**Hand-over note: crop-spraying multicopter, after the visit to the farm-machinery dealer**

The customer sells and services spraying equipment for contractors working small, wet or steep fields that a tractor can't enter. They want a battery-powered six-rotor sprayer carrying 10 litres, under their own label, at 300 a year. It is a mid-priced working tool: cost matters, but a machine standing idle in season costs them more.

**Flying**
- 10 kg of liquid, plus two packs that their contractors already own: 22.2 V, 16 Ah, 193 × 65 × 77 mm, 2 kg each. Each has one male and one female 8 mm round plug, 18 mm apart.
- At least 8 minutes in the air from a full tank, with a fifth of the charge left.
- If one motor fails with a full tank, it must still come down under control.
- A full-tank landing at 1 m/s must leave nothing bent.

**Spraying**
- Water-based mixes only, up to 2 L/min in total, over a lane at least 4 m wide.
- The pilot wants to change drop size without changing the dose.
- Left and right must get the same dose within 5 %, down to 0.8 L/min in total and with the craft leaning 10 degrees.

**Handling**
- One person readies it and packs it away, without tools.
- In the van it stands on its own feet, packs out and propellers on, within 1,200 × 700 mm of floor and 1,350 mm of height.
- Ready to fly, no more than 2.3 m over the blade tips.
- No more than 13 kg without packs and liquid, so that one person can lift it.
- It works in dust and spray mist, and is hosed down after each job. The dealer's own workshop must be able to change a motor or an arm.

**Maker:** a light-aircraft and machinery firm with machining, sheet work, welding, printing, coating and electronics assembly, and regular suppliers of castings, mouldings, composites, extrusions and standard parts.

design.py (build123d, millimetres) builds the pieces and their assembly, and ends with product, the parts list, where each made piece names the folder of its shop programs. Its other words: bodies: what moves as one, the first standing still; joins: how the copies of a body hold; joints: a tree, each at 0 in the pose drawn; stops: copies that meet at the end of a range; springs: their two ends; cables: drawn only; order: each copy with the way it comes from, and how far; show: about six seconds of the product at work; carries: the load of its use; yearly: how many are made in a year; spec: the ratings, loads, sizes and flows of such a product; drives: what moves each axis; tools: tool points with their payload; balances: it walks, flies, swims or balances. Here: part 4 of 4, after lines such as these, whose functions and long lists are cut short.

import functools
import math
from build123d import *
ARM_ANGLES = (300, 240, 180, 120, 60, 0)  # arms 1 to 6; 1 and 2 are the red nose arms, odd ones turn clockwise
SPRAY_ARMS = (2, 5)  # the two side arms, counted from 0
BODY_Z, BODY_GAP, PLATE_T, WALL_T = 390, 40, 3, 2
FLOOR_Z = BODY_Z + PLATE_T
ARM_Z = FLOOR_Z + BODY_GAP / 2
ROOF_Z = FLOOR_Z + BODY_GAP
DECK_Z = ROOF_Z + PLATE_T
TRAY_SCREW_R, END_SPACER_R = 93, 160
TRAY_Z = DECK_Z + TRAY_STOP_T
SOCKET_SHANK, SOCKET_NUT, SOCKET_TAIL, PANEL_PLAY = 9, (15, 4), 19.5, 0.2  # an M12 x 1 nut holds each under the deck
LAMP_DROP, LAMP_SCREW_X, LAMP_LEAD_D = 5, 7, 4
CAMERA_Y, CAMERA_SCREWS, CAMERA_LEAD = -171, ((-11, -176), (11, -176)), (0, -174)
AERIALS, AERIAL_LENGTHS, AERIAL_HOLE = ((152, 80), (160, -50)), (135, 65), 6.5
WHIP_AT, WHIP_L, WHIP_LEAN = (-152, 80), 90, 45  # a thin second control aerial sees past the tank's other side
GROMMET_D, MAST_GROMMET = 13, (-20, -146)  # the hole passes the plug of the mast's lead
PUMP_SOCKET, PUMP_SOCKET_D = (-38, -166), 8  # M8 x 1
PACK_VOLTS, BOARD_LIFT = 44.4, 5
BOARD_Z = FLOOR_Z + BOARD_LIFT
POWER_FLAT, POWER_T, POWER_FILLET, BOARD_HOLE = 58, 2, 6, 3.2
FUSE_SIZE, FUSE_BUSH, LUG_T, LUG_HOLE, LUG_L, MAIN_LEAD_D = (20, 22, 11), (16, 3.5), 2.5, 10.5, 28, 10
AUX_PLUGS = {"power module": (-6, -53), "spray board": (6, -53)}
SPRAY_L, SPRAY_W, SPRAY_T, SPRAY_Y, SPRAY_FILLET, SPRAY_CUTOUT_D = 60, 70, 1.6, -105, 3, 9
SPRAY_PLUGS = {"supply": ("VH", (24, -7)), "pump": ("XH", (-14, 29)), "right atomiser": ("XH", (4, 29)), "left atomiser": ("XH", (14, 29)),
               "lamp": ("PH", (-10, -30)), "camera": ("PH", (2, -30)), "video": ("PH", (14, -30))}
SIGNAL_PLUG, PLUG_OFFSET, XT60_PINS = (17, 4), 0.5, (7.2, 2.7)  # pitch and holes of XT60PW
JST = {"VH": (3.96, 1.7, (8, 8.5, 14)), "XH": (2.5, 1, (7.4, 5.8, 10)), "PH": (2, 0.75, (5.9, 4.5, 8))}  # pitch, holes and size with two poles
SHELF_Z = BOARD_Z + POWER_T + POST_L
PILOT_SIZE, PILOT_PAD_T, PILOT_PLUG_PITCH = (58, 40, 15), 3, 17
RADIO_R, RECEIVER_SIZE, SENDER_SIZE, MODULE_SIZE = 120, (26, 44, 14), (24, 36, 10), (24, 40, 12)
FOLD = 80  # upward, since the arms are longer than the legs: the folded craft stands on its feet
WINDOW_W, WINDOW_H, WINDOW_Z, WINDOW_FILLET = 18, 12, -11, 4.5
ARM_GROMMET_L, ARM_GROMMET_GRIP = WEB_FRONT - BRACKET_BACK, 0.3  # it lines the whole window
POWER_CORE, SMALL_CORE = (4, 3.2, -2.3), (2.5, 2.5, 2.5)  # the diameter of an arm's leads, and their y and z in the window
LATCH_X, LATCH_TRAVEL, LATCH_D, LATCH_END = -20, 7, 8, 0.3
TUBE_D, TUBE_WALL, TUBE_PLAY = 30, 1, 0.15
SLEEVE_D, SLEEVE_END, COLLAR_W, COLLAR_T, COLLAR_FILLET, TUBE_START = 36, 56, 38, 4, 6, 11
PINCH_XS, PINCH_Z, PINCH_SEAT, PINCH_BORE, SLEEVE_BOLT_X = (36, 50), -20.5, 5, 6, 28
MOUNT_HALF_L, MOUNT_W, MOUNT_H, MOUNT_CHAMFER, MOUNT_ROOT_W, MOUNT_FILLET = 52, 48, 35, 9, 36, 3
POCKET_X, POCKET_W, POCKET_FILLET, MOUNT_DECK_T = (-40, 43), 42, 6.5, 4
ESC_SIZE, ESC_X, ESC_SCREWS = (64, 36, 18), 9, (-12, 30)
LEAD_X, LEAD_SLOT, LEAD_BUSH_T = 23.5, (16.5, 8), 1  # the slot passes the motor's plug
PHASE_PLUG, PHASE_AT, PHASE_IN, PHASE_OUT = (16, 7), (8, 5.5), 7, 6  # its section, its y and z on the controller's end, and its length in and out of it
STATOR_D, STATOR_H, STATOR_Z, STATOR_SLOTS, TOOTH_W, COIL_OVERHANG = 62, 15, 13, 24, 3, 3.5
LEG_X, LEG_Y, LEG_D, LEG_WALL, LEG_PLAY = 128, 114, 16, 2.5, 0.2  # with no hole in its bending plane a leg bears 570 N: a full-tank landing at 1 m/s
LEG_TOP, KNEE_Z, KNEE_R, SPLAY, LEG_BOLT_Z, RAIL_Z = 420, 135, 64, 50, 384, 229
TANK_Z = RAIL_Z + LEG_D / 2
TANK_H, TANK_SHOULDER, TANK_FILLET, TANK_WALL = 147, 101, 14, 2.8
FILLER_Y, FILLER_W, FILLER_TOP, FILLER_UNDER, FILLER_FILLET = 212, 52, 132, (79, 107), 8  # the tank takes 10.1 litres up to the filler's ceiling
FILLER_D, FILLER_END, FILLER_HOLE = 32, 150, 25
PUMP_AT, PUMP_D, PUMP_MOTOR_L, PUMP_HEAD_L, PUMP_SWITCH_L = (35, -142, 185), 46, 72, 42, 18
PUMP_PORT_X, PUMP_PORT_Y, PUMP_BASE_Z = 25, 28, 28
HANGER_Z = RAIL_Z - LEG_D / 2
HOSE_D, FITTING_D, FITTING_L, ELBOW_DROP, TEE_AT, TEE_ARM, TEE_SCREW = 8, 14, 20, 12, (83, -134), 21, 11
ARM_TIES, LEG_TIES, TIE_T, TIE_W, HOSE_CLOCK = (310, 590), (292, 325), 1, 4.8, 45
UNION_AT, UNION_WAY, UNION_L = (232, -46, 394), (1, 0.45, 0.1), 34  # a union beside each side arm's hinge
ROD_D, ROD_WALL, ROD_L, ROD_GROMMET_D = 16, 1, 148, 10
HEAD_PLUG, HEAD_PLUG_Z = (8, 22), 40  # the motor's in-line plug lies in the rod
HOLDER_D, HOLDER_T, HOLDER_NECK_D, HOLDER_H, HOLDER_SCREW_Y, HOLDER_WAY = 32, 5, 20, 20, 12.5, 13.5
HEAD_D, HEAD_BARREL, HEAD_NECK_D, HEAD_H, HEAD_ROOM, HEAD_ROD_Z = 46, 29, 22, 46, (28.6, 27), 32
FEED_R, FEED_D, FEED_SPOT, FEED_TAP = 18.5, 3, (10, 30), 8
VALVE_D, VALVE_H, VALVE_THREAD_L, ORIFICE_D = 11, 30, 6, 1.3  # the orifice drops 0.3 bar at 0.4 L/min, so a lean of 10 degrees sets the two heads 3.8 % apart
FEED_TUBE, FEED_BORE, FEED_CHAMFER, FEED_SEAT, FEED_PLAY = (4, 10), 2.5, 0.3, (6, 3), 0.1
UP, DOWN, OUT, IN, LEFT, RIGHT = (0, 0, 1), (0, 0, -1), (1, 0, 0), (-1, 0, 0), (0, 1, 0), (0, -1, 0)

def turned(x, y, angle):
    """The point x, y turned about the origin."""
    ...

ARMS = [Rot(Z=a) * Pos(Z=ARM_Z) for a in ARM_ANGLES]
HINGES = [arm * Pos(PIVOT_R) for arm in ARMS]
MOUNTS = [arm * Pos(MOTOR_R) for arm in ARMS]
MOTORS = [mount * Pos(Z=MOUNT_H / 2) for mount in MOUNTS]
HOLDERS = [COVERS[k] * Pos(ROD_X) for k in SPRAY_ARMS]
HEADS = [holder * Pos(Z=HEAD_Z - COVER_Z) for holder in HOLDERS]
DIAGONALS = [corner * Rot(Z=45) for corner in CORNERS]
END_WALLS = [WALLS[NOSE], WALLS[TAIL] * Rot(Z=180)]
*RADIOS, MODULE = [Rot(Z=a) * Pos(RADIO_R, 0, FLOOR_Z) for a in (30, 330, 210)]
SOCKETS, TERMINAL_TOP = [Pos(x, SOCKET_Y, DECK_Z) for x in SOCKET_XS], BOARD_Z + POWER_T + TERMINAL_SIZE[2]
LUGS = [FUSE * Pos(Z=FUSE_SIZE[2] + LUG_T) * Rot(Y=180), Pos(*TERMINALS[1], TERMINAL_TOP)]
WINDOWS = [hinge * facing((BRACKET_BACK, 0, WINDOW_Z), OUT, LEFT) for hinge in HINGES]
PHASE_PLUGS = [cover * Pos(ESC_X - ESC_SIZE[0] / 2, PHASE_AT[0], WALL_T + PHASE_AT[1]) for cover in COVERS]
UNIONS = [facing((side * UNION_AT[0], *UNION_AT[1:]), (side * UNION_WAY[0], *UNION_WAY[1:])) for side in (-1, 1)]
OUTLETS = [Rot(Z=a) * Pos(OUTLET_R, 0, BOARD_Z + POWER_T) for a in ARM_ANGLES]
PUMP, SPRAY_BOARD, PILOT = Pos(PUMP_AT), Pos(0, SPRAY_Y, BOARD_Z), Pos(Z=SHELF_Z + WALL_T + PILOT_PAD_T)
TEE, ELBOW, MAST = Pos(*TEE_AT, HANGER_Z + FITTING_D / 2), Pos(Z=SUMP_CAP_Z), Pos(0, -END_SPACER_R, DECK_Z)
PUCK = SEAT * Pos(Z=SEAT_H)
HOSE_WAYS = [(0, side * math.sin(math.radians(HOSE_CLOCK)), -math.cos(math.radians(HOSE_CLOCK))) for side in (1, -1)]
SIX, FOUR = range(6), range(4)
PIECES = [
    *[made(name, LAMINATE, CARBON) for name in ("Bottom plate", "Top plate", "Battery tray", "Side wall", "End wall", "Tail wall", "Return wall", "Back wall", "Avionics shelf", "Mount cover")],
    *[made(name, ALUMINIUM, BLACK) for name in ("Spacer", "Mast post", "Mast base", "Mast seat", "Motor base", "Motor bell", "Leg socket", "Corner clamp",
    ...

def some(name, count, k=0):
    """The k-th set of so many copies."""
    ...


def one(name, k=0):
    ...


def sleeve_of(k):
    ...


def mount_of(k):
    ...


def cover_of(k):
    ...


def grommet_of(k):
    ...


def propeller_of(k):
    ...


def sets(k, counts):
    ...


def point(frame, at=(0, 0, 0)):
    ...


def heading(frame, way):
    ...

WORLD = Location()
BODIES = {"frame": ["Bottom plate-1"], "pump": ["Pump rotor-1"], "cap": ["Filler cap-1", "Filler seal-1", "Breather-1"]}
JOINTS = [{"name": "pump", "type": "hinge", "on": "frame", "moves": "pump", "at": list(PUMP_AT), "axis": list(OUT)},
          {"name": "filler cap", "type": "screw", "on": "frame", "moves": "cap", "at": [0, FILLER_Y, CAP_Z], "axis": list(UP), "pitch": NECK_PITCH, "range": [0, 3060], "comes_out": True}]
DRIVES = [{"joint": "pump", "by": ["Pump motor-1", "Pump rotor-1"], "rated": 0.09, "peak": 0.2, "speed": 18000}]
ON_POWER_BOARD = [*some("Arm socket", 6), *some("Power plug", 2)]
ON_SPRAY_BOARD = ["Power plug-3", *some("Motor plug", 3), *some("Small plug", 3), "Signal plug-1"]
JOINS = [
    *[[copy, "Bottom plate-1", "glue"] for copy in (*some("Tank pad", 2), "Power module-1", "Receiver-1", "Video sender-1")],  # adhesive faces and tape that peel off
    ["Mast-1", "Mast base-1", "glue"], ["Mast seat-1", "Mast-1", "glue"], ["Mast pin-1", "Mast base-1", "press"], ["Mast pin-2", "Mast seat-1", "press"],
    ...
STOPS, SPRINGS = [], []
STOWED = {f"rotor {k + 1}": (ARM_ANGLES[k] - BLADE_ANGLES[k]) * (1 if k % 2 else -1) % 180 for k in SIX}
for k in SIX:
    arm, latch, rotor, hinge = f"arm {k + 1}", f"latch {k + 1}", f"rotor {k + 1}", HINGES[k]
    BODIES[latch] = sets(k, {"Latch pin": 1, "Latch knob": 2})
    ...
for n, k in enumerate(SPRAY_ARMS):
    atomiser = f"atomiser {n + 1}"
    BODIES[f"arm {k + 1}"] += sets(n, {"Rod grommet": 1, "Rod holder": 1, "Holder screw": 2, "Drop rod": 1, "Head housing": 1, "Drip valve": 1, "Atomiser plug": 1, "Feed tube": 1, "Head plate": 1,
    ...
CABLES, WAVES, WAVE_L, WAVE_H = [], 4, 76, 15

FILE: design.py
def cable(d, finish, *runs):
    """Each run is a body, the frame that its points are given in, and the points with their directions."""
    CABLES.append({"d": d, "finish": finish, "through": [[body, point(frame, at), heading(frame, way)] for body, frame, *points in runs for at, way in points]})


def pair(d, apart, *runs):
    """A red and a black core side by side; apart leads from their middle to the red one."""
    for side, colour in ((1, "red rubber"), (-1, "black rubber")):
        cable(d, colour, *[(body, frame * Pos(Vector(apart) * side), *points) for body, frame, *points in runs])


def through_arm(k, core, side, y, z):
    """From a bore of the grommet under latch pin, pivot and the first bush, and over the other two; waves in the tube keep the 25 mm that folding draws out."""
    bore = [((side * core[1], core[2], along), UP) for along in (-WALL_T, ARM_GROMMET_L)]
    mouth = [((x, side * y, z - WAVE_H), OUT) for x in (TUBE_START, SLEEVE_BOLT_X + 10)]
    waves = [((SLEEVE_END + 20 + n * WAVE_L / 2, side * y, z - n % 2 * WAVE_H), OUT) for n in range(2 * WAVES + 1)]
    return [("frame", WINDOWS[k], *bore), (f"arm {k + 1}", HINGES[k], *mouth, *waves), (f"arm {k + 1}", MOUNTS[k], ((-MOUNT_HALF_L, side * y, z), OUT))]


BOARD_TOP, PILOT_PLUG_Z = BOARD_Z + POWER_T, SHELF_Z + WALL_T + PILOT_PAD_T + 7
PILOT_X, PILOT_Y, ESC_END = PILOT_SIZE[0] / 2 + 2.5, PILOT_SIZE[1] / 2 + 2.5, ESC_X - ESC_SIZE[0] / 2
PLUGS = {name: (x, SPRAY_Y + y, BOARD_Z + SPRAY_T + JST[kind][2][2]) for name, (kind, (x, y)) in SPRAY_PLUGS.items()}
AUX = {name: (x, y, BOARD_TOP + JST["VH"][2][2]) for name, (x, y) in AUX_PLUGS.items()}
LOOP_R, LEAD_END = 9, MAIN_LEAD_D / 2
for k, angle in enumerate(ARM_ANGLES):
    arm, (x, y) = f"arm {k + 1}", turned(1, 0, angle)
    for side, colour in ((1, "red rubber"), (-1, "black rubber")):
        cable(POWER_CORE[0], colour, ("frame", OUTLETS[k], ((24, side * 3.6, 4.1), OUT)), ("frame", ARMS[k], ((115, side * 9, WINDOW_Z), OUT)),
              *through_arm(k, POWER_CORE, side, 2.3, 5), (arm, MOUNTS[k], ((ESC_END, side * 2.5 - 7, -2), OUT)))
    cable(SMALL_CORE[0], "white plastic", ("frame", WORLD, ((math.copysign(PILOT_X, x), 11 * round(y), PILOT_PLUG_Z), (x, 0, 0))), ("frame", ARMS[k], ((95, -1.6, 12.5), OUT)),
          *through_arm(k, SMALL_CORE, -1, 1.6, 9), (arm, MOUNTS[k], ((ESC_END, -14, -1), OUT)))
    # the phase leads loop over the controller, so that the cover can be lowered 45 mm to reach their plug
    for side, colour in ((-1, "red rubber"), (0, "black rubber"), (1, "blue rubber")):
        y = side * 4.5
        cable(3, colour, (arm, PHASE_PLUGS[k], ((-PHASE_OUT, y, 0), IN), ((-PHASE_OUT - LOOP_R, y, LOOP_R), UP), ((-PHASE_OUT, y, 2 * LOOP_R), OUT)),
              (arm, MOTORS[k], ((LEAD_X - LOOP_R, y, -MOUNT_DECK_T - 1 - LOOP_R), OUT), ((LEAD_X, y, -MOUNT_DECK_T - 1), UP), ((LEAD_X, y, STATOR_Z - COIL_OVERHANG), UP)))
for socket, lug, colour in zip(SOCKETS[1:3], LUGS, ("red rubber", "black rubber")):
    cable(MAIN_LEAD_D, colour, ("frame", socket, ((0, -LEAD_END, -SOCKET_TAIL), RIGHT)), ("frame", lug, ((0, LUG_L, LEAD_END), RIGHT)))
cable(MAIN_LEAD_D, "blue rubber", ("frame", SOCKETS[0], ((0, LEAD_END, -SOCKET_TAIL), LEFT)), ("frame", WORLD, ((0, END_SPACER_R + 13, ARM_Z - 3), OUT)),
      ("frame", SOCKETS[-1], ((0, LEAD_END, -SOCKET_TAIL), RIGHT)))
pair(2, (2, 0, 0), ("frame", WORLD, (AUX["spray board"], UP), ((16, -62, 428), (1, -1, 0)), ((24, -100, 428), RIGHT), (PLUGS["supply"], DOWN)))
pair(2, (2, 0, 0), ("frame", WORLD, (AUX["power module"], UP), ((-18, -58, 428), (-1, -0.3, 0)), ((-70, -56, 420), (-1, 0, -0.5))), ("frame", MODULE, ((-MODULE_SIZE[0] / 2, 12, 7), OUT)))
cable(3, "grey plastic", ("frame", WORLD, ((-PILOT_PLUG_PITCH, -PILOT_Y, PILOT_PLUG_Z), RIGHT), ((-32, -38, PILOT_PLUG_Z), IN), ((-62, -28, 415), (-1, 0, -0.6))),
      ("frame", MODULE, ((-MODULE_SIZE[0] / 2, -12, 7), OUT)))
cable(3, "grey plastic", ("frame", WORLD, ((PILOT_PLUG_PITCH, -PILOT_Y, PILOT_PLUG_Z), RIGHT), ((SIGNAL_PLUG[0] + 4, -86, PILOT_PLUG_Z), RIGHT),
                          ((SIGNAL_PLUG[0], SPRAY_Y + SIGNAL_PLUG[1], BOARD_Z + SPRAY_T + JST["XH"][2][2]), DOWN)))
cable(3, "black rubber", ("frame", PUCK, ((-20.5, 0, 0), DOWN), ((-3, 6, -42), DOWN)),
      ("frame", WORLD, ((*MAST_GROMMET, DECK_Z + 6), DOWN), ((*MAST_GROMMET, ROOF_Z - 2), DOWN), ((MAST_GROMMET[0], MAST_GROMMET[1] + 12, 419), LEFT),
       ((-6.5, -TRAY_SCREW_R, 422), (0.1, 1, 0)), ((0, -PILOT_Y, PILOT_PLUG_Z), LEFT)))

for rise, colour in ((1.3, "white plastic"), (0, "red rubber"), (-1.3, "black rubber")):  # the receiver's signal, plus and minus
    cable(1.2, colour, ("frame", Pos(Z=rise), ((PILOT_PLUG_PITCH, PILOT_Y, PILOT_PLUG_Z), LEFT), ((42, 54, 421), (1, 0.3, -0.3))), ("frame", RADIOS[0], ((-RECEIVER_SIZE[0] / 2, 14, 9 + rise), OUT)))
pair(1.4, (0.8, 0, 0), ("frame", WORLD, ((0, PILOT_Y, PILOT_PLUG_Z), LEFT), ((7, TRAY_SCREW_R, PILOT_PLUG_Z), LEFT), ((7, END_SPACER_R, 420), LEFT)),
     ("frame", END_WALLS[1], ((0, -LAMP_DROP, 0), UP), ((0, -LAMP_DROP, WALL_T), UP)))
pair(1.4, (0.8, 0, 0), ("frame", WORLD, (PLUGS["lamp"], UP), ((-13, -144, 417), (-0.3, -1, 0)), ((-13, -END_SPACER_R - 4, 414), (0.4, -1, -0.3))),
     ("frame", END_WALLS[0], ((0, -LAMP_DROP, 0), UP), ((0, -LAMP_DROP, WALL_T), UP)))
pair(1.4, (0.8, 0, 0), ("frame", WORLD, (PLUGS["camera"], UP), ((8, -145, 415), (0.7, -1, 0)), ((12.5, -END_SPACER_R - 6, 409), (-0.6, -1, -0.3)),
                        ((CAMERA_LEAD[0], CAMERA_LEAD[1] + 1.4, FLOOR_Z + 4), DOWN), ((CAMERA_LEAD[0], CAMERA_LEAD[1] + 1.4, BODY_Z), DOWN)))
pair(1.4, (0.8, 0, 0), ("frame", WORLD, (PLUGS["video"], UP), ((28, -132, 424), (1, 0.4, 0.4)), ((72, -104, 429), (0.6, 1, -0.1))), ("frame", RADIOS[1], ((-5, -SENDER_SIZE[1] / 2, 6), LEFT)))
cable(2, "yellow plastic", ("frame", WORLD, ((CAMERA_LEAD[0], CAMERA_LEAD[1] - 1, BODY_Z), UP), ((CAMERA_LEAD[0], CAMERA_LEAD[1] - 1, FLOOR_Z + 2), UP),
                            ((16, -172, 416), (1, 0.5, 0.6)), ((38, -140, 429), (1, 1, 0)), ((77, -112, 429), (0.7, 1, -0.1))),
      ("frame", RADIOS[1], ((5, -SENDER_SIZE[1] / 2, 6), LEFT)))
for (x, y), radio, size, across in zip(AERIALS, RADIOS, (RECEIVER_SIZE, SENDER_SIZE), (-7, 12)):
    cable(1.8, "brown plastic", ("frame", WORLD, ((x, y, BODY_Z + 9), UP), ((x - 9, 0.92 * y, BODY_Z + 19), (-1, -y / x, 0))), ("frame", radio, ((size[0] / 2, across, size[2] - 4), IN)))
cable(1.8, "brown plastic", ("frame", WORLD, ((*WHIP_AT, BODY_Z + 9), UP), ((-136, 82, 422), (1, 0.2, 0.5)), ((-60, 110, 430), OUT), ((60, 110, 430), OUT), ((84, 98, 415), (0.5, -0.8, -1))),
      ("frame", RADIOS[0], ((0, RECEIVER_SIZE[1] / 2, RECEIVER_SIZE[2] - 4), RIGHT)))
cable(3, "black rubber", ("frame", WORLD, (PLUGS["pump"], UP), ((-18, -88, 423), (-0.4, -1, 0)), ((-34, -151, 421), (-0.3, -1, 0)), ((*PUMP_SOCKET, BODY_Z + 10), DOWN)))
cable(3.5, "black rubber", ("frame", WORLD, ((PUMP_SOCKET[0] - 20, PUMP_SOCKET[1], BODY_Z - 15), IN), ((-108, -140, 370), (-1, 0.5, -0.3)), ((-LEG_X, -LEG_Y - 12, 335), DOWN),
                            ((-LEG_X, -LEG_Y - 12, 280), DOWN), ((-116, -146, 222), (0.3, -0.2, -1)), ((PUMP_AT[0] - PUMP_MOTOR_L, PUMP_AT[1] + 12, PUMP_AT[2]), OUT)))
for y in (-3, 3):  # the pressure switch lies in the pump's plus lead
    cable(2, "red rubber", ("frame", PUMP, ((PUMP_HEAD_L + 9, y, -16), DOWN), ((PUMP_HEAD_L, y, -29), IN), ((-8, y, -31), IN), ((-16, y, -PUMP_D / 2), UP)))
# Four coils in the drop rod let the atomiser's plug come out below with its motor
COIL_R, COIL_PITCH, COIL_TOP = 5.4, 22, HEAD_ROD_Z + ROD_L - 15
COILS = [((*turned(COIL_R, 0, 90 * n), COIL_TOP - n * COIL_PITCH / 4), (*turned(0, math.tau * COIL_R, 90 * n), -COIL_PITCH)) for n in range(17)]
for n, (k, name) in enumerate(zip(SPRAY_ARMS, ("right atomiser", "left atomiser"))):
    side, arm = 2 * n - 1, f"arm {k + 1}"
    cable(SMALL_CORE[0], "black rubber", ("frame", WORLD, (PLUGS[name], UP), ((PLUGS[name][0] + side * 16, -66, 429), (side, 0.6, 0)), ((side * 68, -34, 429), (side, 0.8, 0)),
                                          ((side * 115, 0, 429), (side, 0.2, 0))),
          *through_arm(k, SMALL_CORE, 1, 1.6, 9), (arm, HOLDERS[n], ((0, 0, 9), DOWN), ((0, 0, -HOLDER_T), DOWN)), (arm, HEADS[n], *COILS, ((0, 0, HEAD_PLUG_Z + HEAD_PLUG[1]), DOWN)))
    cable(SMALL_CORE[0], "black rubber", (arm, HEADS[n], ((0, 0, HEAD_PLUG_Z), DOWN), ((0, 0, 24), DOWN)))

# Hoses, clear polyurethane 8 x 5: sump to pump, pump to tee, and from the tee up each front leg, through a bow that folding draws out, and under each side arm
TEE_Z, PORT_X, PORT_Y = HANGER_Z + FITTING_D / 2, PUMP_AT[0] + PUMP_PORT_X, PUMP_PORT_Y + FITTING_L
cable(HOSE_D, "clear", ("frame", ELBOW, ((14, 0, -ELBOW_DROP), OUT), ((26, 0, -ELBOW_DROP), OUT), ((PORT_X - 2, -36, 8), (0.2, -1, 0.9))),
      ("frame", PUMP, ((PUMP_PORT_X, PORT_Y + 2, 0), RIGHT), ((PUMP_PORT_X, PORT_Y - 10, 0), RIGHT)))
cable(HOSE_D, "clear", ("frame", PUMP, ((PUMP_PORT_X, 10 - PORT_Y, 0), RIGHT), ((PUMP_PORT_X, -PORT_Y - 1, 0), RIGHT), ((38, -PORT_Y - 27, 21.5), (0.6, 0, 1))),
      ("frame", TEE, ((0, -57, 0), LEFT), ((0, 10 - TEE_ARM, 0), LEFT)))
for n, (k, side) in enumerate(zip(SPRAY_ARMS, (-1, 1))):
    beside_leg, (_, y, z) = side * (LEG_X + (LEG_D + HOSE_D) / 2 + 0.2), Vector(HOSE_WAYS[n]) * ((TUBE_D + HOSE_D) / 2 + 0.2)
    cable(HOSE_D, "clear", ("frame", TEE, ((side * (TEE_ARM - 10), 0, 0), (side, 0, 0))),
          ("frame", WORLD, ((side * 105, TEE_AT[1], TEE_Z), (side, 0, 0)), ((side * 131, -132, TEE_Z + 26), (0.3 * side, 0.3, 1)), ((beside_leg, -LEG_Y, LEG_TIES[0] + 2), (0, 0.1, 1)),
           ((beside_leg, -LEG_Y, LEG_TIES[1]), UP), ((side * 145, -129, 359), (0.4 * side, -0.5, 1)), ((side * 170, -129, 385), (1.5 * side, 1, 0.8))),
          (f"arm {k + 1}", UNIONS[n], ((0, 0, -UNION_L / 2), UP), ((0, 0, 10 - UNION_L / 2), UP)))
    cable(HOSE_D, "clear", (f"arm {k + 1}", UNIONS[n], ((0, 0, UNION_L / 2 - 10), UP), ((0, 0, UNION_L / 2), UP)),
          (f"arm {k + 1}", ARMS[k], ((ARM_TIES[0], y, z), OUT), (((ARM_TIES[0] + ARM_TIES[1]) / 2, 1.3 * y, 1.5 * z), OUT), ((ARM_TIES[1], y, z), OUT), ((643, y / 2, -55), (0.45, 0, -1))),
          (f"arm {k + 1}", HEADS[n], ((-13, 0, 125), DOWN), ((-FEED_R, 0, FEED_SPOT[1] + VALVE_H), DOWN), ((-FEED_R, 0, FEED_SPOT[1] + VALVE_H - 6), DOWN)))


# ---- Order of assembly
def put(copies, way=None, travel=None, frame=WORLD, **more):
    copies = [copies] if isinstance(copies, str) else list(copies)
    return {"put": copies, **({"from": heading(frame, way), "travel": travel} if way else {}), **more}


def group(name, steps, way, travel, frame=WORLD):
    return [{"group": name, "steps": steps}, put("@" + name, way, travel, frame)]


def bracket_steps(k):
    hinge, (right, left) = HINGES[k], some("Latch knob", 2, k)
    return group(f"bracket {k + 1}", [
        put(one("Hinge bracket", k)), put(one("Latch pin", k), LEFT, 55, hinge), put(right, RIGHT, 15, hinge), put(left, LEFT, 15, hinge),
        put(one("Latch spring", k), IN, 35, hinge), put(one("Spring plug", k), IN, 10, hinge)], UP, 50)


def motor_steps(k):
    """The outer rings go in with retaining compound. The bell, with its magnets and shaft, is balanced to G2.5 with putty."""
    (outer_low, outer_high), (inner_low, inner_high) = some("Bearing outer ring", 2, k), some("Bearing inner ring", 2, k)
    rotor = [put(one("Motor bell", k)), put(one("Magnet ring", k), DOWN, 30), put(one("Motor shaft", k), UP, 50)]
    return group(f"motor {k + 1}", [
        put(one("Motor base", k)), put([outer_low, inner_low], DOWN, 15), put([outer_high, inner_high], UP, 15), put(one("Stator", k), UP, 35),
        put(one("Wave spring", k), UP, 10), *group(f"bell {k + 1}", rotor, UP, 45), put(one("Shaft washer", k), DOWN, 10), put(one("Shaft screw", k), DOWN, 15)], UP, 20)


def head_steps(n):
    drive = [put([one("Atomiser motor", n), one("Atomiser rotor", n)]), put(one("Head plate", n), DOWN, 45), put(some("Atomiser screw", 2, n), DOWN, 45)]
    return group(f"head {n + 1}", [
        put(one("Head housing", n)), put(one("Feed tube", n), DOWN, 15), put(one("Drip valve", n), UP, 30), *group(f"atomiser drive {n + 1}", drive, DOWN, 40),
        put(some("Head screw", 3, n), DOWN, 50), put(one("Atomiser cup", n), DOWN, 40), put(one("Atomiser fan", n), DOWN, 20), put(one("Atomiser nut", n), DOWN, 15),
        put(one("Atomiser plug", n), UP, 20), put(one("Drop rod", n), UP, 40)], DOWN, 25)


def arm_steps(k):
    hinge, spray = HINGES[k], [SPRAY_ARMS.index(k)] if k in SPRAY_ARMS else []
    cover = [put(cover_of(k)), *[step for n in spray for step in (put(one("Rod grommet", n), DOWN, 10), put(one("Rod holder", n), DOWN, 10), put(some("Holder screw", 2, n), UP, 15))],
             put(one("Speed controller", k), UP, 15), put(some("Controller screw", 2, k), DOWN, 30), put(one("Phase plug", k), IN, 10, hinge)]
    arm = [put(one("Arm tube", k)), put(some("Arm bush", 3, k), LEFT, 35, hinge), put(sleeve_of(k), IN, 55, hinge), put(mount_of(k), OUT, 55, hinge),
           put(sets(k, {"Sleeve bolt": 1, "Mount bolt": 2}), RIGHT, 50, hinge), put(sets(k, {"Sleeve nut": 1, "Mount nut": 2, "Pinch screw": 2}), LEFT, 30, hinge),
           *[put(bush, way, 10, hinge) for bush, way in zip(some("Pivot bush", 2, k), (RIGHT, LEFT))],
           put(one("Lead grommet", k), UP, 10), *motor_steps(k), put(some("Motor screw", 4, k), DOWN, 45), *group(f"cover {k + 1}", cover, DOWN, 30), put(some("Cover screw", 4, k), DOWN, 30),
           *[step for n in spray for step in head_steps(n)]]
    # the arm's leads go through the window first; the grommet is laid round them and pushed in from the fork
    return [put(grommet_of(k), OUT, 60, hinge), *group(f"whole arm {k + 1}", arm, OUT, 60, hinge),
            *group(f"pivot {k + 1}", [put(one("Pivot pin", k)), put(one("Pivot shim", k), LEFT, 55, hinge)], RIGHT, 55, hinge),
            put(one("Pivot washer", k), LEFT, 15, hinge), put(one("Pivot nut", k), LEFT, 15, hinge)]


CAGE_STEPS = [
    put("Front rail-1"), put(some("Rail bush", 2), RIGHT, 20), put("Corner clamp-3", IN, 30), put("Corner clamp-4", OUT, 30), put(some("Side rail", 2), LEFT, 30),
    *group("rear of cage", [put("Rear rail-1"), put("Corner clamp-1", OUT, 30), put("Corner clamp-2", IN, 30)], LEFT, 30), put(some("Rail screw", 8), DOWN, 20),
    *[step for k in FOUR for step in (put(one("Leg", k), DOWN, 220), put([one("Clamp screw", k), one("Leg bush", k)], LEFT, 25, DIAGONALS[k]),
                                       put(one("Foot", k), DOWN, 25, DIAGONALS[k] * Rot(Y=-SPLAY)))]]
PUMP_STEPS = [
    put(["Pump motor-1", "Pump rotor-1"]), put("Pump head-1", OUT, 20), put(some("Pump head screw", 4), OUT, 55), put("Pump switch-1", OUT, 10), put(some("Switch screw", 2), OUT, 30),
    put("Straight fitting-1", LEFT, 15), put("Check fitting-1", RIGHT, 15), put(some("Rubber mount", 4), UP, 15),
    *group("hanger", [put("Pump hanger-1"), put("Tee fitting-1", UP, 20), put(some("Tee screw", 2), UP, 30), put(some("Tee nut", 2), DOWN, 15)], UP, 25),
    put(some("Pump screw", 4), UP, 25)]
TANK_STEPS = [
    put("Tank-1"), put("Filler neck-1", UP, 10), put("Sump neck-1", DOWN, 10),
    *group("sump", [put("Sump cap-1"), put("Strainer-1", UP, 20), put("Sump seal-1", UP, 30), put("Elbow fitting-1", DOWN, 15)], DOWN, 30),
    *group("filler", [put("Filler cap-1"), put("Breather-1", UP, 15), put("Filler seal-1", DOWN, 25)], UP, 25)]
POWER_STEPS = [put("Power board-1"), put([*some("Main terminal", 2), *ON_POWER_BOARD], UP, 20)]
SPRAY_STEPS = [put("Spray board-1"), put(ON_SPRAY_BOARD, UP, 20)]
TOP_STEPS = [put("Top plate-1"), put([*some("Black socket", 2), *some("Red socket", 2), "Grommet-1"], UP, 30), put(some("Socket nut", 4), DOWN, 30)]
MAST_STEPS = [put("Mast-1"), put("Mast seat-1", UP, 15), put("Mast pin-2", LEFT, 20), put("Satellite puck-1", UP, 10), put(some("Puck screw", 2), DOWN, 15)]
TRAY_STEPS = [put("Battery tray-1"), put(some("Battery strap", 4), in_place="threaded")]
BODY_STEPS = [
    put("Bottom plate-1"), *[step for k in SIX for step in bracket_steps(k)], put(some("Floor screw", 24), DOWN, 20),
    put([*some("Spacer", 7), "Mast post-1"], UP, 50), put(some("Spacer screw", 9), DOWN, 20), put([*some("Leg socket", 4), "Receiver-1", "Video sender-1", "Power module-1"], UP, 60),
    put(["Camera-1", "Control aerial-1", "Video aerial-1", "Whip aerial-1", "Pump socket-1"], DOWN, 20), put([*some("Camera screw", 2), *some("Aerial nut", 3), "Pump socket nut-1"], UP, 50),
    put(some("Board screw", 10), DOWN, 25), put(some("Board spacer", 10), UP, 50), *group("power", POWER_STEPS, UP, 50), *group("spray", SPRAY_STEPS, UP, 50),
    put([*some("Board nut", 6), *some("Shelf post", 4)], UP, 50), put("Avionics shelf-1", UP, 30), put(some("Shelf screw", 4), UP, 30),
    put("Damping pad-1", UP, 30), put("Flight controller-1", UP, 30), put(some("Back wall", 6), UP, 50), put(some("Return wall", 12), UP, 50), put(some("Side wall", 4), UP, 50),
    *[step for n, (wall, *fittings) in enumerate((("End wall-1", "Nose lamp-1"), ("Tail wall-1", "Status lamp-1", "Port blank-1"))) for step in group(f"end {n + 1}", [
        put(wall), put(fittings, UP, 10, END_WALLS[n]), put(some("Lamp screw", 2, n), DOWN, 15, END_WALLS[n])], UP, 50)],
    # the lugs come down with the top plate, on its sockets' leads; their screws, and the fuse, are reached through the hatch
    put("Main fuse-1", UP, 30), put(some("Main lug", 2), UP, 30), *group("top", TOP_STEPS, UP, 30), put([*some("Deck screw", 25), *some("Socket screw", 4)], UP, 20),
    put("Fuse bush-1", UP, 30), put(["Fuse screw-1", "Terminal screw-1"], UP, 40), put(some("Tank pad", 2), DOWN, 20),
    put("Mast base-1", UP, 10), put(some("Mast screw", 4), UP, 40), *group("mast", MAST_STEPS, UP, 25), put("Mast pin-1", RIGHT, 20)]
ORDER = [
    *CAGE_STEPS, *group("pump unit", PUMP_STEPS, DOWN, 40), put(some("Hanger bolt", 2), RIGHT, 35), put(some("Hanger nut", 2), LEFT, 15),
    put(some("Leg tie", 4), in_place="tied"), *group("tank", TANK_STEPS, UP, 310), *group("body", BODY_STEPS, UP, 180),
    *[step for k in FOUR for step in (put(one("Leg bolt", k), LEFT, 35, DIAGONALS[k]), put(one("Leg nut", k), RIGHT, 15, DIAGONALS[k]))], put("Pump plug-1", DOWN, 20),
    *[step for k in SIX for step in arm_steps(k)], put(some("Hose union", 2), DOWN, 30), put(some("Arm tie", 4), in_place="tied"),
    *[put(one("Arm plug", k), path=[point(Rot(Z=a), move) for move in ((8, 0, 0), (0, 4 if 90 < a < 270 else -4, 0), (0, 0, 60))]) for k, a in enumerate(ARM_ANGLES)],
    put("Tray gasket-1", UP, 30), put(some("Tray stop", 6), UP, 10), *group("tray", TRAY_STEPS, UP, 30), put(some("Tray screw", 6), UP, 80),
    put(some("Propeller adapter", 6), UP, 35), put([propeller_of(k) for k in SIX], UP, 25), put(some("Propeller cap", 6), UP, 10), put(some("Propeller screw", 24), UP, 45)]


def all_six(joint, value):
    return {f"{joint} {k + 1}": value for k in SIX}


def spun(rotors, pump=0, atomisers=0):
    return {**all_six("rotor", rotors), "pump": pump, "atomiser 1": atomisers, "atomiser 2": atomisers}


product = {
    "name": "Six-rotor crop sprayer, 10 litres",
    "yearly": 300,
    "pieces": {name: piece for entry in PIECES for name, piece in entry.items()},
    "bodies": BODIES,
    "joins": JOINS,
    "joints": JOINTS,
    "stops": STOPS,
    "springs": SPRINGS,
    "drives": DRIVES,
    "cables": CABLES,
    "order": ORDER,
    "balances": True,  # it flies
    "tools": [{"on": "Tank-1", "at": [0, 0, TANK_Z + TANK_H / 2], "payload_kg": 10}, {"on": "Battery tray-1", "at": [0, 0, TRAY_Z + 40], "payload_kg": 4}],
    "carries": [{"on": ["Tank-1"], "newtons": 100}, {"on": ["Battery tray-1"], "newtons": 40}],
    "show": [
        {"move": {**STOWED, **all_six("latch", LATCH_TRAVEL)}, "seconds": 0.4},
        {"move": all_six("fold", FOLD), "seconds": 1},
        {"move": all_six("latch", 0), "seconds": 0.2},
        {"move": all_six("latch", LATCH_TRAVEL), "seconds": 0.2},
        {"move": all_six("fold", 0), "seconds": 1},
        {"move": all_six("latch", 0), "seconds": 0.2},
        {"move": spun(360), "seconds": 1, "steady": True},
        {"move": spun(2160, 1800, 3600), "seconds": 3, "steady": True},
    ],
    "spec": {
        "grams": 11200,  # an estimate: 25.2 kg at take-off, less 10 kg of liquid and 4 kg of packs
        "volts": PACK_VOLTS,
        "watts": 3300,
        "loads": [{"in": "Tank-1", "bar": 0.04}, {"in": "Pump head-1", "bar": 4.8}],  # the tank bears its head of liquid, and what its breather keeps
        "flows": [{"of": "water", "bar": 0.03, "in": [0, FILLER_Y, TANK_Z + FILLER_END - 5], "out": point(ELBOW, (12, 0, -ELBOW_DROP)), "bore": 4},
                  # 1.3 L/min through a head takes 0.5 bar at the valve and 3.2 bar at its orifice
                  *[{"of": "water", "bar": 3.7, "in": point(head, (-FEED_R, 0, FEED_SPOT[1] + VALVE_H - 10)), "out": point(head, (-FEED_R, 0, FEED_SEAT[1] - FEED_TUBE[1] + 1)), "bore": 1.2}
                    for head in HEADS]],
    },
}
